We want to bond van roofs instead of riveting them, and I'd like our own machine for it: a six-axis dispensing arm on a tall stand, with a twin metering head that lays two beads 580 mm apart at the same time. Van bodies stop on both sides of the stand. The beads go on from above, 1.8 m off the floor, needles plumb, with the wrist anywhere from 1.5 to 1.9 m out from the arm's swivel axis. Half a turn from one line to the other should take 2 s at most. The bodies only stop to within about 10 mm, so the head has to find them itself.

Each bead needs 250 ml between refills, at 8 bar. The adhesive comes in drums, and the drum pump stands in the cell. Besides the head, keep 24 kg in hand right at the tool flange for a heater later on. The flange has to be ISO 9409-1-63-4-M6, like our other tools. The stand bolts to the floor and has to fit in a 1.25 m square, and arm, head and stand together must stay under 1,400 kg for our truck. Supply is 400 V three-phase, and the control cabinet stands on the floor beside it. If the power fails, the arm mustn't drop, and it must still know where it is when the power comes back. It's an ordinary indoor hall.

We'll build 30 a year. I'm aiming at €70,000 each for parts and assembly, without the cabinet. How it's made and who makes it is up to you.

The designer's answer:

**How high the shoulder must be**

I start at the needles. Actuator, barrel, valve and needle stand end to end, which puts the tips 1,088 mm below the wrist centre. A bead at 1.8 m therefore needs the wrist at 2.89 m. I choose a shoulder 388 mm forward of the swivel, a 900 mm lower arm, and a forearm of 922 mm with a 115 mm rise, which is 929 mm in a straight line.

On a 3 m stand the shoulder is at 3.34 m and the wrist works 454 mm below it. It then reaches 388 + √(1,829² − 454²) = 2,160 mm. On a stand 1.5 m lower the wrist would work 1,046 mm above the shoulder and stop at 1,889 mm, short of the 1,900 asked.

The worst load is the arm stretched out level with the head in line. I estimate 29 kg for the head and 107 kg for the moving arm. The shoulder holds 9.81 × (29 × 2.49 + 24 × 2.13 + 107 × 1.16) = 2,430 N m. The same sum at the elbow gives about 1,150 N m.

Starting the stretched arm at full swivel torque also pushes the stand sideways with about 2.2 kN at 3.3 m, or 7.4 kN m. With 3.0 kN m of overhang, a corner column sees (7.4 + 3.0) / (2 × 0.8) = 6.5 kN of lift, less 2.9 kN of weight. Four M20 anchors a foot hold that easily.

The stand is sized for sway. A single thick column needs a broad, heavy flange at the top and another at the floor. Four 200 mm square tubes stand directly on their feet, with cross beams low and high. An 8 mm wall makes a column 138 kg. At 12 mm it would be 204 kg, and the four would take the estimated total from 1,170 to 1,433 kg, over the truck's limit. Two light frames hang on the outside.

The arm's base sits between the column tops on a 30 mm plate. Welding would pull that plate out of flat, so it is bolted to two bearers and levelled with shims, and the four lands under the base are ground to one plane.

**Drives with a hole through them**

The head's wires must pass every joint, and each motor's wires the joints before it. Housed servos behind the reducers would block the middle and send the harness outside, where it could catch on a van. So five joints get a coaxial cartridge: hollow reducer, frameless motor, brake and encoder round a tube. The large tube has a 37 mm bore, the small ones 19 mm.

The price aim rules out six different drives. Swivel and shoulder are the same cartridge. The three smaller ones share bearing and encoder ring, and roll and twist share a brake too.

- Shoulder and swivel: 22 N m × 161 × 0.8 = 2,830 N m, with the reducer rated at 2,800. The shoulder's brake holds 30 × 161 = 4,830 N m, about twice the standing load.
- Elbow: the reducer limits it to 1,225 N m, only 6% above the need. Everything beyond the elbow must therefore stay light.
- Roll: 410 N m against about 300 with the wrist bent square. Its bearings take 1,650 N m of tilt against some 900.
- Bend: 382 N m against 300.
- Twist: 185 N m against about 60.

At the shoulder's output a pilot centres, one dowel clocks, and friction carries the torque. Twelve M12 at 70 kN on a 58 mm radius give 12 × 70 × 58 × 0.15 = 7,300 N m, above the 6,500 N m peak. But each washer then presses on the cast arm with 226 N/mm², where A356-T6 yields at about 200. The elbow's ten M10 press it nearly as hard. At both joints a steel ring on a milled seat must replace the washers, or the preload won't last.

The bend axis is the exception. Even the short twist cartridge is 107 mm long, and from the tongue's face it would reach 140 mm from the middle. With a servo lying across the fork's root and a belt to a high-torque reducer, the fork ends 105 mm from the middle, covers included. The motor gives 2.2 × 1.5 × 160 × 0.75 = 396 N m through it. The belt runs on one side and the wires on the other, through a hollow trunnion.

The cheek tips reach 104.3 mm from the bend axis at the slot's edge. The tilt housing's underside starts 100 mm out in the middle and stands at 106.4 there, so the two cast faces pass 2 mm apart. Started at 96 mm it would come to 104.2, and rub. Two sand castings can use up those 2 mm, so the cheek tips must still be milled to size.

To serve both lines the swivel turns ±180°. A fixed stop would use up part of that turn by its own width. Here a lug in the drum pushes a steel dog along a slot, and the slot's ends stop it 3° past either end.

**Barrels on the head, no hose**

An adhesive hose would have to share the 19 mm tubes with the wires, or hang outside. Instead each unit carries its own barrel, 52 mm in bore with a 120 mm stroke: π × 26² × 120 = 255 ml. A 2,500 N actuator on 2,124 mm² gives 11.8 bar before seal friction. The outlet valve takes about 2 bar, which leaves 1.8 above the 8 asked. A 56 mm bore would hold 296 ml but give only 10.2 bar, and after friction the needle would get less than 8. The two valves in the barrel's floor stand 34 mm apart, which keeps their threads 1 mm inside the bore.

For refilling, the head sets a flush check valve in each barrel's end onto a nozzle of the drum pump. The plungers give way at 1 bar. The outlet valves open only at 2 bar, so the needles stay shut. Each needle guide sits on two dowels and returns to its place after a needle change.

**Thirty a year**

This volume pays for foundry patterns but not for dies. The lower arm is a closed hollow section, which cannot be milled from one block, so it is sand cast round a core. So are elbow housing, fork and tilt housing, all in A356-T6. Base, drum and turret don't load the shoulder or elbow, and are ductile iron.

The forearm is turned 6061 tube, 128 mm outside and 114 inside. Its section modulus is 76,300 mm³, so even the elbow's full 3,000 N m peak gives 39 N/mm², where 6061-T6 bears about 95 in fatigue. Cups and shafts are turned, and the head's plates are milled with windows to save weight. The stand is sawn tube and bar, with cut plates. The elbow's cover is printed and the battery box sintered.

Cartridges are built on the bench. With their screws out, ring, brake and cup come off again, and the cup brings the bearing with it. The arm grows from the base outward, with the harness threaded and tied as it goes. It starts at three sockets under the base, and the head comes off at one plug. A hatch, slide-in hub caps and screwed covers open the joints for service.

**Against the brief**

- Wrist reach 1.5 to 1.9 m at 1.8 m bead height: met, 2,160 mm at most. With needles plumb the elbow folds to 105° of its 240, and the bend axis to 36° of its 105.
- Beads 580 mm apart: met. 250 ml each: met, 255. 8 bar: met in the barrel, with 1.8 bar left for friction after the outlet valve. The pressure at the needle is to be tested.
- Half turn in 2 s: to be tested. I estimate 910 kg m² stretched out, so 180/136 + 2.37/(6,500/910) = 1.66 s.
- Finding the bodies: missed. The probe ends about 150 mm above the needle tips, so it finds edges and raised datums beside the needles, not a flat roof under them. A laser distance sensor that measures past the tips must replace it. It needs a 0 V wire besides supply and signal, and all eight ways of the head's plug are taken; this wiring, and the sensor's weight at the elbow, have to be worked out.
- 24 kg at the flange: met by estimate for the standing load on every axis. The elbow's 6% in hand rests on estimated weights, so all it carries must be weighed with full barrels before release, and lightened if it's over. How hard the elbow can be worked at full stretch is to be tested.
- Tool flange: met, four M6 on 63 mm round a 40 mm recess. 400 V supply: met, all six axis motors are made for it.
- Floor space: met, 1,056 × 1,100 mm.
- Mass: met by estimate, 1,170 kg.
- Power failure: met. Every axis has a brake that closes without current, and a battery keeps the encoders' turn counts. The elbow's brake holds 13 × 185 = 2,405 N m against 1,150.
- €70,000: not costed. Shared drives, sand castings and a plain welded stand serve it, but quotes must show it before release.

Two weak spots remain. The bend axis stops at ±105°, because further on the wrist drum meets the fork. Sway of the stand, and with it bead accuracy, has still to be worked out at full swivel torque, and then measured.

The model that follows still has the touch probe and the washers on the cast arm, and can't be released with them.

design.py (build123d, millimetres) builds the pieces and their assembly, and ends with product, the parts list, where each made piece names the folder of its shop programs. Its other words: bodies: what moves as one, the first standing still; joins: how the copies of a body hold; joints: a tree, each at 0 in the pose drawn; couples: gears, screws, belts and cables; order: each copy with the way it comes from, and how far; show: about six seconds of the product at work; stands: false if it is held, hung or bolted down; mounted: what a wall, door or bench holds; part_of: the larger machine; yearly: how many are made in a year; spec: the ratings, loads, sizes and flows of such a product; drives: what moves each axis; tools: tool points with their payload; harnesses: wires and cables with their ends, holds and runs, cut to length. Part 1 of 4:

FILE: design.py
"""Six-axis dispensing arm with a twin metering head, on a welded stand."""

import functools
import math
from typing import NamedTuple

from build123d import *


# ---------------------------------------------------------------- ways to state sizes

class Holes(NamedTuple):
    """Like holes whose mouths look along way, in the face at that level. Points are on the other two axes, in the order x, y, z."""
    kind: str  # clear, tapped, reamed, drilled or bored
    way: str
    level: float
    points: list
    d: float
    depth: float
    through: bool = False
    sink: float = 0
    sink_d: float = 0


def clear(way, level, points, d, depth, sink=0, sink_d=0):
    return Holes("clear", way, level, points, d, depth, True, sink, sink_d or COUNTERBORE[d])


tapped, reamed, drilled, bored = (functools.partial(Holes, kind) for kind in ("tapped", "reamed", "drilled", "bored"))


def tooling(name, way, level, points, depth):
    """Holes that hold a casting on the mill's table, with wells that keep the screws' heads below the cutters."""
    return {name + " wells": drilled(way, level, points, 16, 7), name + " tooling": drilled(way, level, points, 6.5, depth, True)}


def zero_mark(way, level, point):
    """A dimple. With an axis at zero, those on its two links are in line: this names the motor's turn, and the encoder gives the rest."""
    return drilled(way, level, [point], 2, 2.5)


def polar(r, angle, centre=(0, 0)):
    return centre[0] + r * math.cos(math.radians(angle)), centre[1] + r * math.sin(math.radians(angle))


def ring(count, r, start=0, centre=(0, 0)):
    return [polar(r, start + 360 * k / count, centre) for k in range(count)]


def grid(firsts, seconds):
    return [(a, b) for a in firsts for b in seconds]


def both(size, middle=0):
    return middle - size, middle + size


def via(a, b):
    """In an outline: an arc runs through this point to the next."""
    return a, b, "arc"


# ---------------------------------------------------------------- standards

PITCH = {3: 0.5, 4: 0.7, 5: 0.8, 6: 1, 8: 1.25, 10: 1.5, 12: 1.75, 16: 2, 20: 2.5}
CLEARANCE = {3: 3.4, 4: 4.5, 5: 5.5, 6: 6.6, 8: 9, 10: 11, 12: 13.5, 16: 17.5, 20: 22}
COUNTERBORE = {3: 6.5, 4: 8, 5: 10, 6: 11, 8: 15, 10: 18, 12: 20, 16: 26, 20: 33}
CAP_HEAD = {3: (5.5, 2.5), 4: (7, 3), 5: (8.5, 4), 6: (10, 5), 8: (13, 6), 10: (16, 8), 12: (18, 10), 16: (24, 14), 20: (30, 17)}  # ISO 4762: head, key
WASHERS = {8: (8.4, 15, 1.6), 10: (10.5, 20, 2), 12: (13, 24, 2.5)}  # ISO 7092 (M8) and ISO 7089, 300 HV: bore, outside, thickness
WAYS = {"+X": (1, 0, 0), "-X": (-1, 0, 0), "+Y": (0, 1, 0), "-Y": (0, -1, 0), "+Z": (0, 0, 1), "-Z": (0, 0, -1)}
CENTRE = [(0, 0)]
DRAFT, CAST_FILLET = 1, 5
CAST_TEMPER = "T6"  # of the aluminium links: solution treated, quenched and aged
LEAD_IN = 0.5
DRILL_POINT = 0.3  # of the diameter
PILOT_PLAY = 0.04  # on the radius, off the spigot
GRIP = 0.02  # on the radius of a press fit
BOND = 0.04  # glue line
RUNNING_GAP = 0.05  # between the parts of a bought unit

# ---------------------------------------------------------------- axes and pose

MOUNT_Z = 2875
DRUM_Z = 3025
SHOULDER = (388, 317)  # forward of axis 1, and above the drum
LOWER_ARM = 900
ELBOW_SIDE = 35
ELBOW_RISE = 115
FOREARM = 922
FLANGE_Z = 300
SWIVEL, LIFT, DROOP, BEND, TWIST = 212.5, 56.5, 40.5, 90.5, 216

# ---------------------------------------------------------------- stand

STAND_HEIGHT = 3000
COLUMN, COLUMN_WALL, COLUMN_R = 200, 8, 20
COLUMN_AT = 400  # the same in depth
COLUMN_GAP = 2 * COLUMN_AT - COLUMN
END_PLATE = 12
CAP_PLATE, CAP_R, VENT = 208, 12, 12
FOOT_WIDE, FOOT_LONG = 204, 380  # its tail lies between front and rear column
ANCHORS = clear("+Z", END_PLATE, grid(both(60), (160, 235)), 20, END_PLATE)
BEAM, BEAM_WALL, BEAM_R = 100, 6, 14
BEAM_LEVELS = (510, 2490)
BEAM_AT = COLUMN_AT + (COLUMN - BEAM) / 2 - COLUMN_R  # set back onto the column's flat, so that square ends weld
UPRIGHT_WIDE, UPRIGHT_LONG, UPRIGHT_FOOT = 75, 1650, 1338
RAIL, RAIL_LONG, RAIL_MIDDLE, LOWER_RAIL_DEEP = 50, 900, -25, 40
FRAME_WALL, FRAME_R = 3, 4
UPPER_RAIL_Z, LOWER_RAIL_Z = 2363, 1565
ROD, ROD_TOP, LONG_ROD, SHORT_ROD, ROD_END = 16, 2378, 1036, 936, (28, 4)
ROD_MIDDLE, ROD_PITCH = -75, 200
PAD, PAD_THICK, PAD_LEVELS = 36, 6, (2716, 2760)
BOSS_HIGH = 12
LARGE_BOSS, SMALL_BOSS = (32, 12, 2762), (18, 8, 2725)  # across, thread, height
MOUNT_THICK, MOUNT_HOLE = 30, 482
MOUNT_FACE, MOUNT_LANDS = 29.5, [(both(80, x), both(80, y)) for x, y in grid(both(240), both(240))]  # ground to one plane under the robot's legs
MOUNT_EDGE = [(-295, -440), (-59, -295), (-14, -285), (14, -285), (59, -295), (295, -440), (295, -295)]  # one side of four
BEARER, BEARER_AT, SHIM = (100, 50), 375, (90, 50, 2)  # the plate is never welded: it is levelled on two bearers, by shims chosen to suit
BEARER_BOLT_X, BEARER_BOLT_Y = 21, 266
BEARER_HOLES = tapped("+Y", BEARER[1] / 2, grid(both(BEARER_BOLT_X), both(BEARER_BOLT_Y, COLUMN_GAP / 2)), 20, BEARER[1], True)


# ---------------------------------------------------------------- drive cartridges

class Drive(NamedTuple):
    """A coaxial joint drive. z runs from the reducer's output face back to the encoder; sizes named _r are radii."""
    out_r: float
    out_long: float
    flange_r: float
    flange: tuple
    body_r: float
    reducer_long: float
    input_r: float
    input_seat_r: float
    input_seat_long: float
    tube_r: float
    bore_r: float
    stator_r: float
    stator_long: float
    rotor_r: float
    rotor_seat_r: float
    cup_r: float
    cup_floor: float
    bearing: tuple  # bore, outside, width
    brake_r: float
    brake_long: float
    ring_r: float
    post: tuple  # the stator's socket: from the axis, radius
    case_holes: Holes
    out_holes: tuple

    @property
    def stator(self):
        return self.reducer_long + WINDING_GAP, self.reducer_long + WINDING_GAP + self.stator_long

    @property
    def cup_end(self):
        return self.stator[1] + WINDING_GAP + self.cup_floor

    @property
    def brake_end(self):
        return self.cup_end + self.brake_long

    @property
    def shaft_end(self):
        return self.brake_end + 1 + RING_LONG


WINDING_GAP, AIR_GAP, CUP_SPIGOT, RING_LONG, TUBE_WALL, TUBE_PROUD = 3, 0.7, 2.5, 6, 1.5, 3
TUBE_LIP = 1.2  # the wires run over this radius
CUP_FLANGE_R, CUP_FLANGE = 64, 5
OUTPUT_PILOT_R, PILOT_DEEP = 22, 3
MAIN_CASE_BOLTS, MAIN_OUT_BOLTS = ring(18, 130), ring(12, 58)
ELBOW_CASE_BOLTS, ELBOW_OUT_BOLTS = ring(12, 101, 15), ring(10, 45, 18)
MAIN_RIM_BOLTS = [polar(84, sign * (22.5 + 27 * k)) for sign in (-1, 1) for k in range(6)]
MAIN_DOWEL, ELBOW_DOWEL, DOWEL_SEAT = [(-84, 0)], [(61, 0)], 16  # the pilot enters first and centres, the one dowel clocks, and the screws' friction takes the peak torque
ROLL_OUT_BOLTS = ring(12, 48, 15)
WRIST_CASE_BOLTS, WRIST_OUT_BOLTS, FLANGE_BOLTS = ring(12, 77, 15), ring(12, 51, 15), ring(8, 30, 22.5)
MAIN = Drive(out_r=100, out_long=28, flange_r=147, flange=(11, 40), body_r=118, reducer_long=85, input_r=42, input_seat_r=33, input_seat_long=24,
             tube_r=20, bore_r=22, stator_r=85, stator_long=36, rotor_r=61, rotor_seat_r=30, cup_r=100, cup_floor=12, bearing=(55, 72, 9),
             brake_r=75, brake_long=18, ring_r=35, post=(73, 9),
             case_holes=clear("-Z", 11, MAIN_CASE_BOLTS, 10, 29), out_holes=(tapped("-Z", 0, MAIN_OUT_BOLTS + MAIN_RIM_BOLTS, 12, 20), reamed("-Z", 0, MAIN_DOWEL, 12, DOWEL_SEAT)))
ELBOW = Drive(out_r=72, out_long=34, flange_r=110, flange=(22, 42), body_r=92, reducer_long=80, input_r=27, input_seat_r=21, input_seat_long=20,
              tube_r=11, bore_r=12.5, stator_r=45, stator_long=80, rotor_r=27, rotor_seat_r=19, cup_r=49, cup_floor=9, bearing=(35, 47, 7),
              brake_r=48, brake_long=22, ring_r=25, post=(37, 6),
              case_holes=tapped("+Z", 42, ELBOW_CASE_BOLTS, 8, 15), out_holes=(tapped("-Z", 0, ELBOW_OUT_BOLTS, 10, 18), reamed("-Z", 0, ELBOW_DOWEL, 12, DOWEL_SEAT)))
WRIST = ELBOW._replace(out_r=60, out_long=16, flange_r=85, flange=(2, 24), body_r=68, reducer_long=38, stator_long=28, brake_long=16,
                       case_holes=clear("-Z", 2, WRIST_CASE_BOLTS, 6, 22, 6.5),
                       out_holes=(tapped("-Z", 0, WRIST_OUT_BOLTS + FLANGE_BOLTS, 6, 11), bored("-Z", 0, CENTRE, 2 * OUTPUT_PILOT_R, PILOT_DEEP)))
ROLL = WRIST._replace(out_long=24, reducer_long=68, stator_long=45, out_holes=(tapped("-Z", 0, ROLL_OUT_BOLTS, 8, 16), WRIST.out_holes[1]))
BOARD_THICK = 1.6
ENCODER_FOOT, ENCODER_BODY, ENCODER_GAP, ENCODER_STAND = (20, 56, 2), (30, 6), 0.5, 3  # the read head: deep, wide, thick; wide, high
ENCODER_HOLES, ENCODER_SOCKET = clear("+Z", ENCODER_FOOT[2], grid((8,), both(23)), 3, ENCODER_FOOT[2]), 11
RING_SCREW = 8
BRAKE_SOCKET, BRAKE_SOCKET_Y = (9, 7, 3), 18
BRAKE_FLAT, DRIVE_FLAT = 1.2, 2  # on the shaft: they carry the torque from the brake and into the reducer


def post_end(drive):
    """The mouth of the stator's socket. In the elbow's trough it lies low, to leave room for the wires."""
    return drive.cup_end + 12 if drive is ELBOW else drive.brake_end + BRAKE_SOCKET[2]


def cup_holes(drive):
    if drive is MAIN:
        return clear("+Z", drive.cup_end, ring(6, 92.5, 30), 6, drive.cup_end - drive.reducer_long)
    return clear("+Z", drive.reducer_long + CUP_FLANGE, ring(6, 57, 30), 5, CUP_FLANGE)


def brake_holes(drive):
    return clear("+Z", drive.brake_end, ring(3, drive.brake_r - 8), 4, drive.brake_long, 4.5)


def cup_floor_holes(drive):
    return [tapped("+Z", drive.cup_end, brake_holes(drive).points, 4, drive.cup_floor, True),
            drilled("+Z", drive.cup_end, [(-drive.post[0], 0)], 2 * drive.post[1] + 1, drive.cup_floor, True)]


def case_threads(drive):
    return [drive.case_holes, tapped("+Z", drive.reducer_long, cup_holes(drive).points, cup_holes(drive).d, 13 if drive is MAIN else 9)]


def brake_threads(drive):
    board = tapped("+Z", drive.brake_end + ENCODER_STAND, [(drive.ring_r + ENCODER_GAP + x, y) for x, y in ENCODER_HOLES.points], 3, 6)
    return [board] + [tapped("+Z", drive.brake_end, [(13, -66)], 5, 10)] * (drive is MAIN)


# ---------------------------------------------------------------- base and swivel drum

DRUM_R = 237.5
BASE_PARTING, BASE_TOP, BASE_BOTTOM, BASE_PAD, SWIVEL_FACE, BASE_FLOOR = 2, 50, -51, -16, -25, -29
BASE_OUTSIDE = [(0, BASE_BOTTOM), (236.2, BASE_BOTTOM), (DRUM_R, BASE_PARTING), (236.3, BASE_TOP), (0, BASE_TOP)]
BASE_INSIDE = [(0, BASE_PAD), (109, BASE_PAD), (113, -26), via(115, -28.2), (118, BASE_FLOOR), (214, BASE_FLOOR), via(219, -27), (221, -22), (223, BASE_TOP), (0, BASE_TOP)]
LEG_ROWS = [(190, 90, 17, 60, 40), (275, 90, 17, 60, 40), (410, 90, 8, 60, 18)]  # from the axis; half width and height of the foot; of the crown
LEG_PAD = (305, 375, 60)  # from, to, half width
LEG_ANGLES = (45, 135, 225, 315)
LEG_BOLTS = [polar(offset, angle + 90, polar(340, angle)) for angle in LEG_ANGLES for offset in both(35)]
LEG_DOWELS = ring(2, 340, LEG_ANGLES[0])  # one round and one diamond pin
BASE_WINDOW, BASE_CHANNEL = (154, 216, -28, 46), (28, 19)  # radii and angles; wide, deep. The turret's screws are reached through the window too
SOCKET_AT = {"Main motor socket": polar(185, 17), "Arm motor socket": polar(185, 35), "Signal socket": polar(185, -17)}
SOCKET_FLANGE, SOCKET_R, SOCKET_INSERT_R, SOCKET_HIGH, SOCKET_SCREWS = (27, 6), 19, 17, 20, ring(4, 23, 45)  # each insert unclips with its wires, and passes the swivel's cable tube
CONNECTOR_PLATE, CONNECTOR_THICK = [(-50, -42), (112, -42), (128, -86), (194, -116), via(228, 0), (150, 171), (93, 113), (112, 42), (-50, 42)], 3
CONNECTOR_SCREWS, CONNECTOR_TIES = [(-42, 0), (125, -30), (125, 30), polar(185, -31), polar(185, 49)], (62, 140)
CONNECTOR_HOLES = {
    "base": clear("-Z", 0, CONNECTOR_SCREWS, 4, CONNECTOR_THICK),
    "sockets": clear("-Z", 0, [(x + a, y + b) for x, y in SOCKET_AT.values() for a, b in SOCKET_SCREWS], 3, CONNECTOR_THICK)}
# The swivel's stop: a lug in the drum pushes a dog along its slot, and the slot's ends stop it 3 degrees past either end of the range
STOP_X, STOP_SEAT, STOP_TRAVEL, DOG_R, DOG_FOOT, DOG_HIGH, DOG_PLAY = -178, 23, 39, 12, (22, 10), 50, 0.3
STOP_PLATE, STOP_THICK, STOP_SHELF = [(-153, -90), (-153, 90), (-198, 90), (-208, 60), (-208, -60), (-198, -90)], 20, (-151, 92, 2, 56)  # shelf: inner edge, half length, underside, half span of its arch
STOP_BOLTS, STOP_LUG = grid(both(12, STOP_X + 1), both(77)), (140, 200, 36, -104)  # lug: from, to, thickness, lower edge
STOP_HOLES = clear("+Z", STOP_THICK, STOP_BOLTS, 12, STOP_THICK, 12)
BASE_HOLES = {
    "tooling": drilled("-Z", BASE_PARTING, [polar(398, angle) for angle in LEG_ANGLES], 8, 20, True),  # they hold the casting on the mill's table
    "legs": clear("+Z", 40, LEG_BOLTS, 20, 40, 26),
    "pilot": bored("+Z", BASE_PAD, CENTRE, 2 * MAIN.out_r, BASE_PAD - SWIVEL_FACE),
    "dowel": reamed("+Z", SWIVEL_FACE, MAIN_DOWEL, 12.02, 11),
    "leg dowels": reamed("-Z", 0, LEG_DOWELS, 12.02, DOWEL_SEAT),
    "output": clear("-Z", BASE_BOTTOM, MAIN_RIM_BOLTS, 12, SWIVEL_FACE - BASE_BOTTOM, 13),
    "way": bored("-Z", BASE_BOTTOM, CENTRE, 70, SWIVEL_FACE - BASE_BOTTOM, True),
    "plate": tapped("-Z", BASE_BOTTOM, CONNECTOR_SCREWS, 4, 9),
    "earth": tapped("-Z", BASE_BOTTOM, [polar(185, -45)], 5, 12.5, sink=2, sink_d=14),
    "stop": tapped("+Z", STOP_SEAT, STOP_BOLTS, 12, 24),
    "zero": zero_mark("-X", -DRUM_R, (0, BASE_TOP - 5)),
    "front plug": tapped("-Y", -DRUM_R, [(0, 23)], 16, 16, True),
    "rear plug": tapped("+Y", DRUM_R, [(0, 23)], 16, 16, True)}
MOUNT_HOLES = {
    "base": tapped("+Z", MOUNT_FACE, LEG_BOLTS, 20, MOUNT_FACE, True),
    "dowels": reamed("+Z", MOUNT_FACE, LEG_DOWELS, 12, DOWEL_SEAT),
    "bearers": clear("+Z", MOUNT_THICK, [(middle + x, y) for middle in both(BEARER_AT) for x, y in grid(both(BEARER_BOLT_X), both(BEARER_BOLT_Y))], 20, MOUNT_THICK)}
DRUM_HEM, DRUM_SKIRT, DRUM_ROOF = -98, -135, -14
DRUM_SECTION = [(0, 0), (220, 0), (236, -17), (DRUM_R, DRUM_HEM), (225, DRUM_HEM), (223, -24), via(220, -17), (213, DRUM_ROOF), (160, DRUM_ROOF), via(152, -17), (149, -24),
                (146, DRUM_SKIRT), (115, DRUM_SKIRT), (112, -20), via(110, -16), (106, DRUM_ROOF), (0, DRUM_ROOF)]
DRUM_RIB, DRUM_RIBS = (146, 226, 10, -75), 6  # from, to, thickness, lower edge
DRUM_PAD = (146, 222, 48, -30)  # under the turret's bolts
CABLE_SLOT = (200, 76, 20)
TURRET_BOLTS, TURRET_DOWELS = grid(both(176), both(24)), grid(both(176), (0,))
TOOLING_WELL = (11, 6)  # radius, depth; the clamping screws' heads lie below the face mill
DRUM_HOLES = {
    "tooling": drilled("+Z", -TOOLING_WELL[1], grid(both(155), both(34)), 8, -DRUM_PAD[3] - TOOLING_WELL[1], True),
    "seat": bored("-Z", DRUM_SKIRT, CENTRE, 2 * MAIN.body_r, 47),
    "reducer": tapped("-Z", DRUM_SKIRT, MAIN_CASE_BOLTS, 10, 19),
    "turret": clear("-Z", DRUM_PAD[3], TURRET_BOLTS, 16, -DRUM_PAD[3], 2),
    "pillar": tapped("+Z", 0, [(122, -14)], 5, 10),
    "earth": tapped("+Z", 0, [(124, 14)], 5, 10.5),
    "zero": zero_mark("+X", DRUM_R, (0, DRUM_HEM + 5)),
    "dowels": reamed("+Z", 0, TURRET_DOWELS, 12, DOWEL_SEAT)}

# ---------------------------------------------------------------- turret: x forward, y along axis 2, z up from the drum

TURRET_HALF, TURRET_WALL, TURRET_FOOT, HEAD_R = 48, 12, 200, 180
TURRET_BACK, TURRET_CHIN = (-75, 127), (TURRET_FOOT, 26)
TURRET_NECK = [TURRET_BACK, via(99, 266), polar(HEAD_R, 145, SHOULDER), via(*polar(HEAD_R, 30, SHOULDER)), polar(HEAD_R, -82, SHOULDER), via(292, 104), TURRET_CHIN]
PANEL_OUTLINE = TURRET_NECK + [via(52, 48), TURRET_BACK]
PANEL_Y, PANEL_BEVEL, TURRET_CHAMFER = 73, 27, 8
REDUCER_FACE, CAP_FACE = -50, 75
REDUCER_BOSS, CAP_BOSS = (150, -24), (132, 59)  # radius, inner face
FOOT_BLOCK = (140, 42)  # solid beyond this x, up to this z
CAP_OPENING, CABLE_NOTCH = 105, (225, 102, 20)  # radius; angle, distance, radius
BOX_AT, BOX_FLANGE_R, BOX_FLANGE = (92, 136), 51, 8
TOOLING_LUG = (98, 13, (56, 67))  # from axis 2, radius, y from and to; four in the cap's opening hold the casting on the mill's table
HATCH_X, HATCH_HALF, HATCH_SEAT, HATCH_THICK, HATCH_CORNER = (-190, -84), 42, TURRET_BACK[1] - 5.5, 4, 9  # sunk in the turret's flat top, over the swivel drive's plugs and board
HATCH_WAY = ((-176, -98), 34, 108)  # x from and to, half width, down to this z
HATCH_SCREWS, HATCH_NOTCH = [(-183, 0), (-91, 0)], ((-205, -185), (10, 32), HATCH_SEAT - 3)  # the notch takes a fingertip
TURRET_HOLES = {
    "hatch": tapped("+Z", HATCH_SEAT, HATCH_SCREWS, 4, 7, True),
    "tooling": drilled("+Y", TOOLING_LUG[2][1], ring(4, TOOLING_LUG[0] - 4, 0, SHOULDER), 8, TOOLING_LUG[2][1] - TOOLING_LUG[2][0], True),
    "seat": bored("-Y", REDUCER_FACE, [SHOULDER], 2 * MAIN.body_r, REDUCER_BOSS[1] - REDUCER_FACE, True),
    "reducer": tapped("-Y", REDUCER_FACE, ring(18, 130, 0, SHOULDER), 10, REDUCER_BOSS[1] - REDUCER_FACE, True),
    "pillar": tapped("-Y", -TURRET_HALF, [BOX_AT], 5, TURRET_WALL, True),
    "cap": tapped("+Y", CAP_FACE, ring(12, 117, 0, SHOULDER), 8, CAP_FACE - CAP_BOSS[1], True),
    "box way": bored("+Y", CAP_FACE, [BOX_AT], 44, 14, True),
    "box": tapped("+Y", CAP_FACE, ring(4, 42, 0, BOX_AT), 5, 14, True),
    "board": tapped("+Y", CAP_FACE, grid(both(19, BOX_AT[0]), both(19, BOX_AT[1])), 3, 8),
    "plug": tapped("+Y", PANEL_Y, [(215, 136)], 16, TURRET_WALL, True),
    "foot": tapped("-Z", 0, TURRET_BOLTS, 16, 30),
    "zero": zero_mark("-Y", -TURRET_HALF, polar(160, -90, SHOULDER)),
    "dowels": reamed("-Z", 0, TURRET_DOWELS, 12.02, DOWEL_SEAT)}
HATCH_HOLES = clear("+Z", HATCH_THICK, HATCH_SCREWS, 4, HATCH_THICK)
SHOULDER_CAP_HIGH = 60
SHOULDER_CAP = [(106, 0), (130, 0), (130, 9), (122, 9), via(106, 38), (77, SHOULDER_CAP_HIGH), (0, SHOULDER_CAP_HIGH), (0, 53), (74, 53), (96, 37), (106, 22)]
SHOULDER_CAP_HOLES = clear("+Z", 40, ring(12, 117), 8, 40, 31.5, 19)
ROSETTE, ROSETTE_LOBE, ROSETTE_REACH, ROSETTE_DEEP = 26, 17, 38, (4, 2.5)
ROSETTE_DIMPLES = drilled("+Z", SHOULDER_CAP_HIGH, ring(4, ROSETTE_REACH, 45), 10, 1.5)
BOX_SIDE, BOX_WALL, BOX_HIGH, BOX_CROWN, BOX_CROWN_HIGH, BOX_CORNER = 56, 3, 90, 66, 24, 5
BOX_HOLES = clear("+Z", BOX_FLANGE, ring(4, 42), 5, BOX_FLANGE, 3)
BATTERY_BOARD, BATTERY_NOTCH, BATTERY_STAND = 46, (14, 9), 10
CELL_Y, CELL_PEGS = 4, (17, 3.2)  # a CR123A holder: its two pegs' pitch and holes
BATTERY_HOLES = clear("+Z", BOARD_THICK, grid(both(19), both(19)), 3, BOARD_THICK)

# ---------------------------------------------------------------- lower arm: x from axis 2 to axis 3

ARM_FLAT, ARM_SKIRT, ARM_THICK = -92, 12, 68
ARM_ROWS = [(5, -46, 113), (85, -38, 140), (280, -28, 170), (480, -29, 165), (680, -41, 134), (870, -60, 80)]  # x, front edge, back edge
ARM_WALLS = (16, 12, 10, 10, 11)  # from the second row on
SHOULDER_FACE, ELBOW_FACE = -90, -110  # where the reducers' outputs bear
SHOULDER_HUB = dict(r=117, face=-81, end=-169, edge=8, web=-108, room=96, mouth=71, cap=76)
ELBOW_HUB = dict(r=88, face=-90, end=-201, edge=3, web=-128, room=72, mouth=58, cap=63)
HUB_LIP = 11
ARM_PASSAGES = [(60, 135, 24, 68, -143, -113), (785, 850, -8, 36, -152, -128)]  # x, z and y from and to
ARM_HOLES = {
    **tooling("shoulder", "+Y", SHOULDER_FACE, ring(2, 46, 105), 18),
    **tooling("elbow", "+Y", ELBOW_FACE, ring(2, 35, 72, (LOWER_ARM, 0)), 18),
    "shoulder pilot": bored("+Y", SHOULDER_HUB["face"], CENTRE, 2 * MAIN.out_r, SHOULDER_HUB["face"] - SHOULDER_FACE),
    "shoulder way": bored("+Y", SHOULDER_FACE, CENTRE, 70, 18, True),
    "elbow pilot": bored("+Y", ELBOW_HUB["face"], [(LOWER_ARM, 0)], 2 * ELBOW.out_r, ELBOW_HUB["face"] - ELBOW_FACE),
    "elbow way": bored("+Y", ELBOW_FACE, [(LOWER_ARM, 0)], 50, 18, True),
    "shoulder": clear("-Y", SHOULDER_HUB["web"], MAIN_OUT_BOLTS, 12, 18, 2, 25),
    "elbow": clear("-Y", ELBOW_HUB["web"], [(LOWER_ARM + x, z) for x, z in ELBOW_OUT_BOLTS], 10, 18, 3, 21),
    "shoulder dowel": reamed("+Y", SHOULDER_FACE, MAIN_DOWEL, 12.02, 19, True),
    "elbow dowel": reamed("+Y", ELBOW_FACE, [(LOWER_ARM + x, z) for x, z in ELBOW_DOWEL], 12.02, 19, True),
    "shoulder zero": zero_mark("-X", -SHOULDER_HUB["r"], (ARM_FLAT - 4, 0)),
    "elbow zero": zero_mark("-Z", -ELBOW_HUB["r"], (LOWER_ARM, ARM_FLAT - 4)),
    "earth": tapped("-Y", SHOULDER_HUB["web"], [polar(43, -45)], 5, 10.5),
    "shoulder mouth": bored("-Y", SHOULDER_HUB["end"], CENTRE, 2 * SHOULDER_HUB["mouth"], HUB_LIP, True),
    "elbow mouth": bored("-Y", ELBOW_HUB["end"], [(LOWER_ARM, 0)], 2 * ELBOW_HUB["mouth"], HUB_LIP, True),
    "shoulder pillar": tapped("-Y", SHOULDER_HUB["web"], [polar(44, 15)], 5, 10),
    "elbow pillar": tapped("-Y", ELBOW_HUB["web"], [polar(52, 180, (LOWER_ARM, 0))], 5, 10)}
HUB_CAP_RIM, HUB_CAP_CROWN, HUB_CAP_SPIGOT, HUB_CAP_WALL, HUB_CAP_PLAY = 3, 12, 10, 5, 0.1
HUB_CAP_GROOVE, CORD = (2.5, -7.5, -3.5), 3  # an O-ring seals each cap and keeps it on: depth from the bore, from, to
PRY_GAP = (2.5, 1.2)  # under the rim, for a blade: deep, high

# ---------------------------------------------------------------- elbow: x along the forearm from axis 3

BOX_END, NOSE_END = 127, 216
BOX_SECTION, NOSE_SECTION = (115, 100, 122), (88, 83, 98)  # half height, half width at the corners and at the bulge
ELBOW_PARTING, ELBOW_WALL, NOSE_WALL = -80, 10, 18
DISC, DISC_SEAT = (-103, -45), 50
ROLL_CLOCKING = -75  # turns the roll drive's sockets to where a hand reaches them
ELBOW_WEB = [(60, 5), (BOX_END + 2, 5), (BOX_END + 2, 222), (100, 222), (-45, 94)]
OUTER_WEB, OUTER_WEB_Y = [(51, 5), (BOX_END + 2, 5), (BOX_END + 2, 215), (120, 215), (82, 50), (51, 50)], (80, 93)
FRONT_FLOOR = 16
BULKHEAD, BULKHEAD_TOP = [(51, -50), (84, -50), (84, -45), via(72, -40), (67, -28), (67, 62), (82, 72), (82, 93), (51, 93)], 50  # ties the outer web to the disc
NOSE_RIBS = ([(120, -60), (135, -60), via(165, -69), (200, -72), (200, -96), (170, -96), (150, -82), (120, -82)],
             [(120, 80), (138, 80), (165, 94), (200, 94), (200, 115), (145, 115), (140, 93), (120, 93)])  # they run the two webs out into the nose's walls
WEB_Y, WEB_FACE, FLOOR_HALF, FLOOR_END = -82, -60, 95, -122
TROUGH_HALF, TROUGH_ROOM, TROUGH_DEEP = 58, 51, 83
TROUGH_OUTSIDE = [(ELBOW_PARTING, 5), (FLOOR_HALF, 5), via(83, -43), (62, -85), (ELBOW_PARTING, -85)]
TROUGH_INSIDE = [(DISC[1], 12), (89, 12), via(77, -40), (60, -74), (DISC[1], -74)]
COVER_SCREWS = [(-111, -25), (-111, 82)]  # from below
FRONT_COVER_SCREW = [(74, 82)]  # up through the bulkhead
ELBOW_HOLES = {
    "seat": bored("-Y", DISC[0], CENTRE, 2 * ELBOW.body_r, DISC_SEAT),
    "way": bored("-Y", DISC[0] + DISC_SEAT, CENTRE, 100, DISC[1] - DISC[0] - DISC_SEAT, True),
    "reducer": clear("+Y", DISC[1], ELBOW_CASE_BOLTS, 8, DISC[1] - DISC[0], 1, 18),
    "driver way": drilled("+Y", OUTER_WEB_Y[1], ELBOW_CASE_BOLTS[:1], 18, OUTER_WEB_Y[1] - OUTER_WEB_Y[0], True),
    "web pillar": tapped("-Y", WEB_Y, [(15, 127)], 5, WEB_FACE - WEB_Y, True),
    "roll seat": bored("+X", NOSE_END, [(0, ELBOW_RISE)], 2 * WRIST.body_r, NOSE_WALL, True),
    "roll": tapped("+X", NOSE_END, ring(12, 77, 15 + ROLL_CLOCKING, (0, ELBOW_RISE)), 6, NOSE_WALL + 2),
    "cover": clear("-Z", -2, COVER_SCREWS, 4, ELBOW_WALL + 2, 7),
    "front cover": clear("-Z", -2, FRONT_COVER_SCREW, 4, BULKHEAD_TOP + 2, 19),
    "floor pillar": tapped("-Z", -2, [(-80, 48)], 5, ELBOW_WALL + 2, True),
    "earth": tapped("-Z", -2, [(-92, 26)], 5, ELBOW_WALL + 2, True),
    "elbow zero": zero_mark("-Z", -ELBOW.flange_r, (0, DISC[0] + 5)),
    "roll zero": zero_mark("+Y", NOSE_SECTION[2] + 2, (NOSE_END - 5, ELBOW_RISE))}
COVER_INSERTS = drilled("-Z", ELBOW_WALL, COVER_SCREWS, 5, 10), drilled("-Z", BULKHEAD_TOP, FRONT_COVER_SCREW, 5, 10)
COVER_WALL, COVER_GAP, COVER_BOSS, COVER_BOSS_HIGH = 4, 1, 8, 12
COVER_RIB = [(-BOX_SECTION[2], ELBOW_WALL + 2), (WEB_Y - 8, ELBOW_WALL + 2), (WEB_Y - 16, 120), (-BOX_SECTION[2], 190)]  # stiffens the leg beside the reducer

# ---------------------------------------------------------------- forearm: z along axis 4

COLLAR_R, TUBE_R, TUBE_BORE_R, SPIGOT_R = 82, 64, 57, 62
ROLL_FACE = NOSE_END + WRIST.flange[1]
ROOT_LONG, ROOT_FLOOR, TUBE_LONG, TUBE_FLANGES = 76, 12, 294, (12, 30)
COLLAR_BOLTS = ring(12, 73, 15)
ROOT_HOLES = {"output": clear("+Z", ROOT_FLOOR, ROLL_OUT_BOLTS, 8, ROOT_FLOOR), "tube": tapped("+Z", ROOT_LONG, COLLAR_BOLTS, 6, 15), "zero": zero_mark("-Y", -COLLAR_R, (0, 5))}
TUBE_HOLES = {"root": clear("+Z", TUBE_FLANGES[0], COLLAR_BOLTS, 6, TUBE_FLANGES[0]), "fork": clear("-Z", TUBE_LONG - TUBE_FLANGES[1], COLLAR_BOLTS, 6, TUBE_FLANGES[1])}

# ---------------------------------------------------------------- fork: x along axis 4 and y along axis 5, from the wrist centre

CHEEK_R, FORK_HALF, SLOT_HALF, SLOT_END, FORK_WALL, POCKET_FLOOR = 105, 80, 41, -175, 17, 54
FORK_FLANGE, FORK_BACK, NECK_R, NECK_BORE_R = (ROLL_FACE + ROOT_LONG + TUBE_LONG - FOREARM, -287), -272, 66, 52
FORK_EDGE = [polar(CHEEK_R, 110), via(-115, 85), (-195, 92), via(-236, 89), (FORK_BACK, 69)]
FORK_OUTLINE = FORK_EDGE + [(p[0], -p[1], *p[2:]) for p in reversed(FORK_EDGE)] + [via(CHEEK_R, 0), FORK_EDGE[0]]
BELT_CENTRES, BELT_PITCH, BELT_Y, BELT_BACK, MOTOR_TEETH, REDUCER_TEETH = 220, 5, (82, 91), 1.7, 24, 36  # HTD 590-5M-9
PITCH_LINE, PULLEY_FLANGE, PULLEY_BORE, KEY = 0.57, 1, 14, (5, 2)
SERVO_SIDE, SERVO_Y, SERVO_PILOT, SERVO_BOLTS = 70, (-78, 71), 60, ring(4, 37.5, 45)  # 70 mm servo flange
SERVO_SOCKETS = (44, (-54, -34), 14)  # wide, y from and to, high
MOTOR_BAY = (-260, -181, 60, 38, 57)  # x from and to, half height, half height and inner face of the shelf
MOTOR_PLATE, PLATE_BOLTS, PLATE_SLOT = (72, 114, 5), grid(both(19), both(48)), 3
COVER_BOLTS = [polar(95, angle) for angle in (-108, -54, 0, 54, 108)]
TRUNNION_BEARING, BEARING_Y = (100, 125, 13), -43  # 6820, tight on the trunnion; its outer ring floats in the cheek, as the reducer locates the wrist
FORK_HOLES = {
    "seat": bored("+Y", POCKET_FLOOR, CENTRE, 2 * WRIST.body_r, POCKET_FLOOR - SLOT_HALF, True),
    "reducer": tapped("+Y", POCKET_FLOOR, WRIST_CASE_BOLTS, 6, POCKET_FLOOR - SLOT_HALF, True),
    "plate": tapped("+Y", SERVO_Y[1], [(x - BELT_CENTRES, z) for x, z in PLATE_BOLTS], 5, SERVO_Y[1] - MOTOR_BAY[4], True),
    "belt cover": tapped("+Y", FORK_HALF, COVER_BOLTS, 5, 13),
    "cable cover": tapped("-Y", -FORK_HALF, COVER_BOLTS, 5, 13),
    "bearing": bored("-Y", -POCKET_FLOOR, CENTRE, TRUNNION_BEARING[1] + 2 * GRIP, POCKET_FLOOR - SLOT_HALF, True),
    "pillars": tapped("-Y", -POCKET_FLOOR, [(-155, 46), (-150, -46)], 5, POCKET_FLOOR - SLOT_HALF, True),
    "earth": tapped("-Y", -POCKET_FLOOR, [(-88, -22)], 5, POCKET_FLOOR - SLOT_HALF, True),
    "zero": zero_mark("+X", CHEEK_R - 1, (4 - FORK_HALF, 0)),
    "tube": tapped("-X", FORK_FLANGE[0], COLLAR_BOLTS, 6, FORK_FLANGE[1] - FORK_FLANGE[0], True)}
WRIST_COVER_OUTSIDE = [(1.4, 0), (1.5, 4), (42, 25)]  # inset from the cheek's outline, height
WRIST_COVER_INSIDE = [(16, 0), (16.5, 4), (18, 6.5), (21, 8.6), (43, 20)]
WRIST_COVER_HOLES = clear("+Z", 14, COVER_BOLTS, 5, 14, 9, 12)
TONGUE_HALF, BEND_FACE = 39, 33  # the reducer's output is sunk into the tongue
BEND_REDUCER = dict(out_r=60, out_long=26, nose=9, flange=(21, 31), body_r=60, long=46, shaft_end=60)
TONGUE_BOLTS, TONGUE_BORE = ring(6, 39), 44
BEND_CASE_HOLES = clear("+Z", BEND_REDUCER["flange"][1], WRIST_CASE_BOLTS, 6, 10)
BEND_OUT_HOLES = tapped("-Z", 0, TONGUE_BOLTS, 8, 20)
TRUNNION_SEAT, TRUNNION_LONG, TRUNNION_RIM_R, TRUNNION_BORE_R = 17, 21, 53, 19
TRUNNION_HOLES = clear("+Z", TRUNNION_LONG, TONGUE_BOLTS, 8, TRUNNION_LONG, 11)

# ---------------------------------------------------------------- tilt housing and flange: z along axis 6, from the wrist centre

TONGUE_R, TONGUE_CAST, TILT_SEAM = 52, 37, 160
TWIST_FACE, DRUM_END, WRIST_DRUM_R = 236, 246, 110
TWIST_SEAM = TWIST_FACE - WRIST.flange[1]
TILT_OUTSIDE = [(0, 100), (90, 114), (98, 120), via(106, 140), (WRIST_DRUM_R, TILT_SEAM), (0, TILT_SEAM)]
TILT_INSIDE = [(0, 118), (78, 122), (87, 131), (89, TILT_SEAM), (0, TILT_SEAM)]
TONGUE_ROOM, TONGUE_ROOM_Z = (86, 54, 10), 45
TILT_PILOT_R, TWIST_ROOM_R, TWIST_FLANGE = 92, 84, 16
DRUM_BOLTS = ring(12, 100)
TILT_HOLES = {
    "pilot": bored("+Z", TILT_SEAM, CENTRE, 2 * TILT_PILOT_R, 4),
    "drum": tapped("+Z", TILT_SEAM, DRUM_BOLTS, 6, 13),
    "way": drilled("+Z", TONGUE_ROOM_Z, CENTRE, 24, TONGUE_ROOM_Z - 15, True),
    "pillar": tapped("+Z", TONGUE_ROOM_Z, [(0, 17)], 5, 10),
    "earth": tapped("+Z", 121, [(0, -37)], 5, 10.5, sink=1.5, sink_d=14),
    "zero": zero_mark("-Z", 112.5, (0, -85)),
    "seat": bored("+Y", TONGUE_HALF, CENTRE, 2 * BEND_REDUCER["out_r"] + 2, TONGUE_HALF - BEND_FACE),
    "bore": bored("+Y", BEND_FACE, CENTRE, TONGUE_BORE, BEND_FACE, True),
    "far bore": bored("-Y", -TONGUE_HALF, CENTRE, TONGUE_BORE, TONGUE_HALF, True),
    "bolts": clear("+Y", BEND_FACE, TONGUE_BOLTS, 8, BEND_FACE),
    "far bolts": clear("-Y", -TONGUE_HALF, TONGUE_BOLTS, 8, TONGUE_HALF)}
TWIST_HOLES = {"reducer": tapped("+Z", TWIST_SEAM, WRIST_CASE_BOLTS, 6, TWIST_FLANGE, True), "drum": clear("+Z", TWIST_SEAM, DRUM_BOLTS, 6, TWIST_SEAM - TILT_SEAM)}
END_COVER_R, END_COVER_STEP, END_COVER_FLOOR = 108, 238, 238
END_COVER_HOLES = clear("+Z", DRUM_END, DRUM_BOLTS, 6, DRUM_END - TWIST_SEAM, 6.5)
END_COVER_ZERO = zero_mark("+Z", DRUM_END, (53, 0))
LIP_SEAL = (80, 95, 5)
FLANGE_R, FLANGE_RECESS, FLANGE_BORE_R, TOOL_BOLTS, TOOL_DOWEL = 40, (40, 6), 12.5, ring(4, 31.5, 45), [(-31.5, 0)]  # ISO 9409-1-63-4-M6
FLANGE_HOLES = {
    "output": clear("+Z", FLANGE_Z, FLANGE_BOLTS, 6, FLANGE_Z - TWIST_FACE, 23),
    "zero": zero_mark("+X", FLANGE_R, (0, DRUM_END + 6)),
    "tool": tapped("+Z", FLANGE_Z, TOOL_BOLTS, 6, 14),
    "dowel": reamed("+Z", FLANGE_Z, TOOL_DOWEL, 6, 6)}

# ---------------------------------------------------------------- head: z along axis 6, x out to the metering units, y from one to the other

HEAD_HALF = 33
LINK_END, LINK_NECK, LINK_GROOVE = 323, 25, (16, 10)  # the groove carries the head's wires and their plug
POST_X, POST_END, POST_WINDOW = (96, 154), 460, (38, 74, 399)  # window: wide, long, middle
POST_MIDDLE = sum(POST_X) / 2
POST_BOLTS = grid(both(18, POST_MIDDLE), both(21))
LINK_HOLES = {
    "flange": clear("+Z", LINK_END, TOOL_BOLTS, 6, LINK_END - FLANGE_Z),
    "dowel": reamed("-Z", FLANGE_Z, TOOL_DOWEL, 6.02, 8),
    "post": clear("-Z", FLANGE_Z, POST_BOLTS, 8, LINK_END - FLANGE_Z, 8.5)}
LINK_WAY, LINK_SPIGOT = 32, 4
LINK_CAP = [(16, 0), (39, 0), (39, 5), (25, 5), (25, 13), (22, 16), (0, 16), (0, 10), (16, 10)]
LINK_CAP_HOLES = clear("+Z", 5, TOOL_BOLTS, 6, 5)
STAY, STAY_AT, STAY_SEAT = 14, grid((140,), both(21)), 10
BACKBONE_X, BACK_PLATE_X, HEAD_END = (80, 96), (58, 80), 850
SADDLE_X, SADDLE_Z, SADDLE_WINDOW = (96, 160), (660, 800), (40, 70)
POST_BACK_BOLTS, PLATE_TOP_BOLTS, SADDLE_BOLTS = grid(both(21), (352, 448)), grid(both(21), (485, 525, 565)), grid(both(21), (682, 778))
POST_HOLES = {
    "link": tapped("-Z", LINK_END, POST_BOLTS, 8, 18),
    "way": drilled("-Z", LINK_END, [(POST_MIDDLE, 0)], 22, 39, True),
    "lower way": drilled("+Z", POST_END, [(POST_MIDDLE, 0)], 22, 24, True),
    "stays": drilled("+Z", POST_END, STAY_AT, STAY + 0.25, STAY_SEAT),
    "backbone": tapped("-X", POST_X[0], POST_BACK_BOLTS, 6, 13)}
PROBE_BLOCK, PROBE_X, PROBE_NOTCH = (58, 150, 48, 20), 90, (20, 30)  # x from and to, half width, thickness
PROBE_BOLTS = (grid((88,), both(22)), grid((69,), both(38)))
BACKBONE_HOLES = {
    "post": clear("-X", BACKBONE_X[0], POST_BACK_BOLTS, 6, 16, 6.5),
    "plate": tapped("-X", BACKBONE_X[0], PLATE_TOP_BOLTS, 6, 16, True),
    "saddle": clear("-X", BACKBONE_X[0], SADDLE_BOLTS, 8, 16),
    "probe": tapped("+Z", HEAD_END, PROBE_BOLTS[0], 6, 14)}
BACK_PLATE_HALF, BACK_PLATE_TOP, BACK_PLATE_WINDOWS = 52, 465, [(625, 52, 80), (730, 52, 64), (815, 44, 30)]  # middle, wide, long
BRIDGE_X, BRIDGE_Z, BRIDGE_HALF, BRIDGE_DECK, BRIDGE_LEG = (25, 58), (605, 800), 50, 13, 24
BRIDGE_BOLTS = grid(both(39), (617, 788))
COUPLER_Z, COUPLER_BOLTS = 690, ring(4, 50, 45)
BACK_PLATE_HOLES = {
    "top": clear("-X", BACK_PLATE_X[0], PLATE_TOP_BOLTS, 6, 22, 6.5),
    "saddle": clear("-X", BACK_PLATE_X[0], SADDLE_BOLTS, 8, 22, 8.5),
    "bridge": tapped("-X", BACK_PLATE_X[0], BRIDGE_BOLTS, 6, 22, True),
    "probe": tapped("+Z", HEAD_END, PROBE_BOLTS[1], 6, 14)}
BRIDGE_HOLES = {
    "legs": clear("-X", BRIDGE_X[0], BRIDGE_BOLTS, 6, 33, 6.5),
    "coupler": tapped("-X", BRIDGE_X[0], [(y, COUPLER_Z + z) for y, z in COUPLER_BOLTS], 6, BRIDGE_DECK, True)}
COUPLER = [(20, 0), (64, 0), (64, 8), (58, 8), (58, 16), (64, 16), (64, 24), (60, 28), (34, 28), (28, 12), (20, 12)]  # the head hangs in its rest by the groove
COUPLER_FLAT = 56  # two flats in the groove keep it upright there
COUPLER_HOLES = clear("+Z", 28, COUPLER_BOLTS, 6, 28, 9)
PROBE_BLOCK_HOLES = {
    "bolts": clear("+Z", HEAD_END + PROBE_BLOCK[3], PROBE_BOLTS[0] + PROBE_BOLTS[1], 6, PROBE_BLOCK[3], 6.5),
    "probe": tapped("+Z", HEAD_END + PROBE_BLOCK[3], [(PROBE_X, 0)], 12, PROBE_BLOCK[3], True)}
PROBE = [(0, -20), (6, -20), (6, 0), (11, 0), (11, 22), (6, 28), (3, 28), (3, 63), (1, 66), (0, 66)]
SADDLE_HOLES = {
    "backbone": tapped("-X", SADDLE_X[0], SADDLE_BOLTS, 8, 18),
    "cross plate": tapped("+X", SADDLE_X[1], SADDLE_BOLTS, 8, 18),
    "stays": drilled("-Z", SADDLE_Z[0], STAY_AT, STAY + 0.25, STAY_SEAT)}
UNIT_Y, UNIT_X, NEEDLE_X = 290, 308, 291
CROSS_X, CROSS_Z, CROSS_WINDOWS = (160, 172), (655, 800), [(95, 85, 105), (200, 85, 105)]  # middle, wide, long
SPACER_X, SPACER_Z, SPACER_BOLTS, SPACER_WINDOW = (172, 200), (680, 830), grid(both(20), (700, 780)), (740, 40, 50)
CROSS_HOLES = {
    "saddle": clear("+X", CROSS_X[1], SADDLE_BOLTS, 8, 12),
    "units": tapped("+X", CROSS_X[1], [(middle + y, z) for middle in both(UNIT_Y) for y, z in SPACER_BOLTS], 8, 12, True)}
SPACER_HOLES = clear("+X", SPACER_X[1], SPACER_BOLTS, 8, 28)
CARRIER_X, CARRIER_Z, BLADE_HALF, BLADE_X, BLADE_END = (200, 218), (605, 925), 16, 208, 1063
CLAMP_Z, CLAMP_HALF, CLAMP_GAP, CLAMP_CAP_END, CLAMP_LUG = (608, 645), 68, 2, 368, 46
GUIDE_Z = (1037, BLADE_END)
CLAMP_FOOT_BOLTS, CLAMP_BOLTS, GUIDE_BOLTS = grid(both(18), (sum(CLAMP_Z) / 2,)), grid(both(59), (sum(CLAMP_Z) / 2,)), grid(both(8), (sum(GUIDE_Z) / 2,))
GUIDE_DOWELS = grid((0,), both(8, sum(GUIDE_Z) / 2))  # the guide comes off for a new needle, and goes back to its place
CARRIER_HOLES = {
    "dowels": reamed("+X", CARRIER_X[1], GUIDE_DOWELS, 4.02, 11, True),
    "spacer": clear("+X", CARRIER_X[1], SPACER_BOLTS, 8, 18, 8),
    "clamp": clear("-X", CARRIER_X[0], CLAMP_FOOT_BOLTS, 8, 18, 8.5),
    "guide": clear("-X", BLADE_X, GUIDE_BOLTS, 5, 10)}
CLAMP_HOLES = {"foot": tapped("-X", CARRIER_X[1], CLAMP_FOOT_BOLTS, 8, 18), "cap": tapped("+X", UNIT_X - CLAMP_GAP, CLAMP_BOLTS, 8, 20)}
CLAMP_CAP_HOLES = clear("+X", UNIT_X + CLAMP_GAP + CLAMP_LUG, CLAMP_BOLTS, 8, CLAMP_LUG)
CAN_R, CAN_WALL, CAN_Z = 50, 3, (452, 606)
CLAMP_LOCK = tapped("+X", CLAMP_CAP_END, [(0, sum(CLAMP_Z) / 2)], 10, CLAMP_CAP_END - UNIT_X - CAN_R + 1, True)  # its screw keeps the needle's turn once that is set
GUIDE_HOLES = {"foot": tapped("-X", CARRIER_X[1], GUIDE_BOLTS, 5, 12), "dowels": reamed("-X", CARRIER_X[1], GUIDE_DOWELS, 4, 10),
               "needle": drilled("-Z", GUIDE_Z[0], [(NEEDLE_X, 0)], 8.5, 26, True)}
CAN_SPIGOT_R = CAN_R - CAN_WALL - 0.15
CAN_CAP = [(0, 440), (50, 440), (52, 442), (52, CAN_Z[0]), (CAN_SPIGOT_R, CAN_Z[0]), (CAN_SPIGOT_R, 462), (40, 462), (40, 446), (0, 446)]
CAN_VENT = drilled("-Z", CAN_CAP[0][1], CENTRE, 8, 6, True)
CAN_SCREW_Z = (457, 600)
CAN_HOLES = [clear(way, level, [(0, z) for z in CAN_SCREW_Z], 4, CAN_WALL + 1) for way, level in (("+Y", CAN_R), ("-Y", -CAN_R))]
ACTUATOR_R, ACTUATOR_Z, ACTUATOR_SOCKET, ROD_R, STROKE = 36, (464, 680), (570, 44), 8, 120
CAN_PORT = drilled("-X", -CAN_R, [(0, ACTUATOR_SOCKET[0])], 22, CAN_WALL + 2, True)
BARREL_R, BARREL_SPIGOT_R, BARREL_BORE_R, BARREL_Z, BARREL_FLOOR = 39, 36, 26, (707, 737, 906), 866
PUMP_BODY = [(39, 594), (CAN_SPIGOT_R, 594), (CAN_SPIGOT_R, CAN_Z[1]), (CAN_R, CAN_Z[1]), (CAN_R, CLAMP_Z[1]), (52, CLAMP_Z[1]), (52, 668), (55, 668), (55, 706), (49, 706),
             (49, BARREL_Z[1]), (BARREL_SPIGOT_R, BARREL_Z[1]), (BARREL_SPIGOT_R, 690), (16, 690), (16, ACTUATOR_Z[1]), (39, ACTUATOR_Z[1])]
BARREL_PIN_Z, BARREL_PIN_SEAT = (718, 726), 4  # staggered, so that the barrel goes in one way round only


def can_threads(z):
    return [tapped(way, level, [(0, z)], 4, 8, True) for way, level in (("+Y", CAN_SPIGOT_R), ("-Y", -CAN_SPIGOT_R))]


PUMP_HOLES = {
    "actuator": clear("+Z", 690, ring(4, 26, 45), 5, 10),
    "vent": drilled("+Y", 55, [(0, 698)], 6, 20, True),
    "pin": tapped("+Y", 49, [(0, BARREL_PIN_Z[0])], 6, 13.5, True),
    "far pin": tapped("-Y", -49, [(0, BARREL_PIN_Z[1])], 6, 13.5, True)}
OUTLET, INLET = (NEEDLE_X - UNIT_X, 0), (UNIT_X - NEEDLE_X, 0)
BARREL_HOLES = {
    "valves": tapped("+Z", BARREL_Z[2], [OUTLET, INLET], 16, BARREL_Z[2] - BARREL_FLOOR, True),
    "pin": drilled("+Y", BARREL_SPIGOT_R, [(0, BARREL_PIN_Z[0])], 6.2, BARREL_PIN_SEAT),
    "far pin": drilled("-Y", -BARREL_SPIGOT_R, [(0, BARREL_PIN_Z[1])], 6.2, BARREL_PIN_SEAT)}

# Two screw-in check valves lie in the barrel's floor, z along the flow. The refill valve is flush with the barrel's end, and its cone seats on the nozzle of the cell's drum pump.
VALVE_LONG, VALVE_LIFT, VALVE_BRIDGE = 24, 5, (5, 19)  # the bridge guides and stops the poppet: wide, from
VALVE = [(5.5, 0), (8, 0), (8, VALVE_LONG), (6.5, VALVE_LONG), (6.5, 8.5), (3, 5), (3, 2.5)]
POPPET = [(0, 4), (2, 4), (3.5, 5.5), (3.5, 6.5), (2, 8), (2, VALVE_BRIDGE[1] - VALVE_LIFT), (1.5, VALVE_BRIDGE[1] - VALVE_LIFT), (1.5, 21), (0, 21)]
PISTON_Z, PISTON_LONG, PISTON_R, PISTON_GROOVE = 712, 33.5, 25.85, (23.55, 25, 29)  # at full stroke it stops 0.5 short of the floor
ROD_STUD = 20
PISTON_HOLES = tapped("-Z", 0, CENTRE, 10, ROD_STUD + 2)
NEEDLE_SEAL, NEEDLE_FLATS = (16.2, 22, 1.5), 27  # DIN 7603 A 16 x 22; across the hub's flats
NEEDLE = [(6, -15), (8, -15), (8, 0), (15, 0), (15, 26), (7, 34), (4, 34), (4, 160), (2.5, 166), (2.5, 180), (2, 180), (2, 162), (3, 156), (3, -9)]
PILLAR_AF, PILLAR_STUD, LONG_PILLAR, SHORT_PILLAR = 8, 8, 45, 30  # the harness is tied to them
LUG_THICK, EARTH_WASHER = 0.8, (10, 0.8)  # a ring terminal; the toothed washer on its screw
CORNER_R = 6.5  # left by the end mill


# ---------------------------------------------------------------- features

def side(y, x=0, z=0):
    """The plane across y: sketch x is x, sketch y is z."""
    return Plane((x, y, z), x_dir=(1, 0, 0), z_dir=(0, -1, 0))


def across(x):
    """The plane across x: sketch x is y, sketch y is z."""
    return Plane.YZ.offset(x)


def level(z):
    return Plane.XY.offset(z)


def facing(way, at=(0, 0, 0)):
    return Plane(at, x_dir=(0, 0, 1) if "X" in way else (1, 0, 0), z_dir=WAYS[way])


def mouths(holes):
    """A plane at each hole's mouth, looking out of it."""
    k = "XYZ".index(holes.way[1])
    return [facing(holes.way, (*point[:k], holes.level, *point[k:])) for point in holes.points]


def figure(points, plane=Plane.XY, inset=0, corner=0):
    """A sketch of lines and arcs."""
    with BuildSketch(plane) as sketch:
        with BuildLine():
            closed = list(points) + [points[0]] * (points[0] != points[-1])
            for before, point, after in zip(closed, closed[1:], closed[2:] + [None]):
                if len(point) == 3:
                    ThreePointArc(before, point[:2], after)
                elif len(before) == 2:
                    Line(before, point)
        make_face()
        if inset:
            offset(amount=-inset, kind=Kind.INTERSECTION)
        if corner:
            fillet(sketch.vertices(), corner)
    return sketch.sketch


def rectangle(firsts, seconds, plane=Plane.XY, corner=0):
    (a0, a1), (b0, b1) = firsts, seconds
    return figure([(a0, b0), (a1, b0), (a1, b1), (a0, b1)], plane, corner=corner)


def prism(sketch, way, length, mode=Mode.ADD):
    extrude(sketch, length, dir=WAYS[way], mode=mode)


def block(xs, ys, zs, mode=Mode.ADD):
    prism(rectangle(xs, ys, level(zs[0])), "+Z", zs[1] - zs[0], mode)


def boss(plane, r, length, mode=Mode.ADD):
    with Locations(plane):
        Cylinder(r, length, align=(Align.CENTER, Align.CENTER, Align.MIN), mode=mode)


def eased(points, size=LEAD_IN):
    """A turned section with its square outer corners chamfered."""
    corners = list(zip(points[-1:] + points[:-1], points, points[1:] + points[:1]))
    hand = math.copysign(1, sum(b[0] * c[1] - c[0] * b[1] for _, b, c in corners))
    section = []
    for a, b, c in corners:
        back, ahead = Vector(a[:2]) - Vector(b[:2]), Vector(c[:2]) - Vector(b[:2])
        square = len(a) == len(b) == len(c) == 2 and b[0] > 0 and hand * ahead.normalized().cross(back.normalized()).Z > 0.99
        if square and min(back.length, ahead.length) > 2.2 * size:
            section += [tuple(Vector(b) + way.normalized() * size)[:2] for way in (back, ahead)]
        else:
            section.append(b)
    return section


def turned(points, plane=Plane.XY, mode=Mode.ADD):
    """Revolves a section of (radius, height) points about the plane's normal."""
    revolve(figure(points, Plane(plane.origin, x_dir=plane.x_dir, z_dir=-plane.y_dir)), Axis(plane.origin, plane.z_dir), mode=mode)


def sleeve(inner_r, outer_r, z0, z1):
    return [(inner_r, z0), (outer_r, z0), (outer_r, z1), (inner_r, z1)]


def hole_section(holes):
    r, depth = (CLEARANCE[holes.d] if holes.kind == "clear" else holes.d) / 2, holes.depth
    mouth = [(holes.sink_d / 2, 0), (holes.sink_d / 2, -holes.sink), (r, -holes.sink)] if holes.sink else [(r, 0)]
    if holes.kind == "bored":
        mouth = [(r + LEAD_IN, 0), (r, -LEAD_IN)]
    floor = [(r, -depth), (0, -depth - DRILL_POINT * holes.d * (holes.kind == "drilled" and not holes.through))]
    if holes.kind in ("tapped", "reamed") and not holes.through:
        core, more = ((holes.d - PITCH[holes.d]) / 2, 3 * PITCH[holes.d]) if holes.kind == "tapped" else (round(holes.d) / 2 - 0.1, 0.5)
        floor = [(r, -depth), (core, -depth), (core, -depth - more), (0, -depth - more)]
    return [(0, 0), *mouth, *floor]


def cutters(*patterns):
    solids = []
    for holes in patterns:
        with BuildPart() as cutter:
            turned(hole_section(holes))
        solids += [mouth * cutter.solid() for mouth in mouths(holes)]
    return solids


def drill(*patterns):
    if patterns:
        add(cutters(*patterns), mode=Mode.SUBTRACT)


def make_turned(section, *patterns):
    with BuildPart() as piece:
        turned(eased(section))
        drill(*patterns)
    return piece.part


def make_sleeve(inner_r, outer_r, z0, z1):
    with BuildPart() as piece:
        turned(sleeve(inner_r, outer_r, z0, z1))
    return piece.part


# ---------------------------------------------------------------- stand

def make_box_tube(wide, deep, wall, r, length):
    with BuildPart() as tube:
        with BuildSketch():
            RectangleRounded(wide, deep, r)
            RectangleRounded(wide - 2 * wall, deep - 2 * wall, r - wall, mode=Mode.SUBTRACT)
        extrude(amount=length)
    return tube.part


def make_column():
    return make_box_tube(COLUMN, COLUMN, COLUMN_WALL, COLUMN_R, STAND_HEIGHT - 2 * END_PLATE)


def make_cross_beam():
    return make_box_tube(BEAM, BEAM, BEAM_WALL, BEAM_R, COLUMN_GAP)


def make_frame_upright():
    return make_box_tube(UPRIGHT_WIDE, RAIL, FRAME_WALL, FRAME_R, UPRIGHT_LONG)


def make_upper_rail():
    return make_box_tube(RAIL, RAIL, FRAME_WALL, FRAME_R, RAIL_LONG)


def make_lower_rail():
    return make_box_tube(RAIL, LOWER_RAIL_DEEP, FRAME_WALL, FRAME_R, RAIL_LONG)


def make_long_rod():
    return make_sleeve(0, ROD / 2, 0, LONG_ROD)


def make_short_rod():
    return make_sleeve(0, ROD / 2, 0, SHORT_ROD)


def make_rod_end():
    return make_sleeve(0, ROD_END[0] / 2, 0, ROD_END[1])


def make_bearer():
    with BuildPart() as bearer:
        block(both(BEARER[0] / 2), both(BEARER[1] / 2), (0, COLUMN_GAP))
        drill(BEARER_HOLES)
    return bearer.part


def make_levelling_shim():
    with BuildPart() as shim:
        prism(rectangle(both(SHIM[0] / 2), both(SHIM[1] / 2), corner=4), "+Z", SHIM[2])
        drill(clear("+Z", SHIM[2], grid(both(BEARER_BOLT_X), (0,)), 20, SHIM[2]))
    return shim.part


def make_foot_plate():
    with BuildPart() as plate:
        prism(rectangle(both(FOOT_WIDE / 2), (-FOOT_WIDE / 2, FOOT_LONG - FOOT_WIDE / 2), corner=4), "+Z", END_PLATE)
        drill(ANCHORS)
        Hole(VENT / 2)
    return plate.part


def make_cap_plate():
    with BuildPart() as plate:
        with BuildSketch():
            RectangleRounded(CAP_PLATE, CAP_PLATE, CAP_R)
        extrude(amount=END_PLATE)
    return plate.part


def make_column_pad():
    with BuildPart() as pad:
        with BuildSketch():
            RectangleRounded(PAD, PAD, 4)
        extrude(amount=PAD_THICK)
    return pad.part
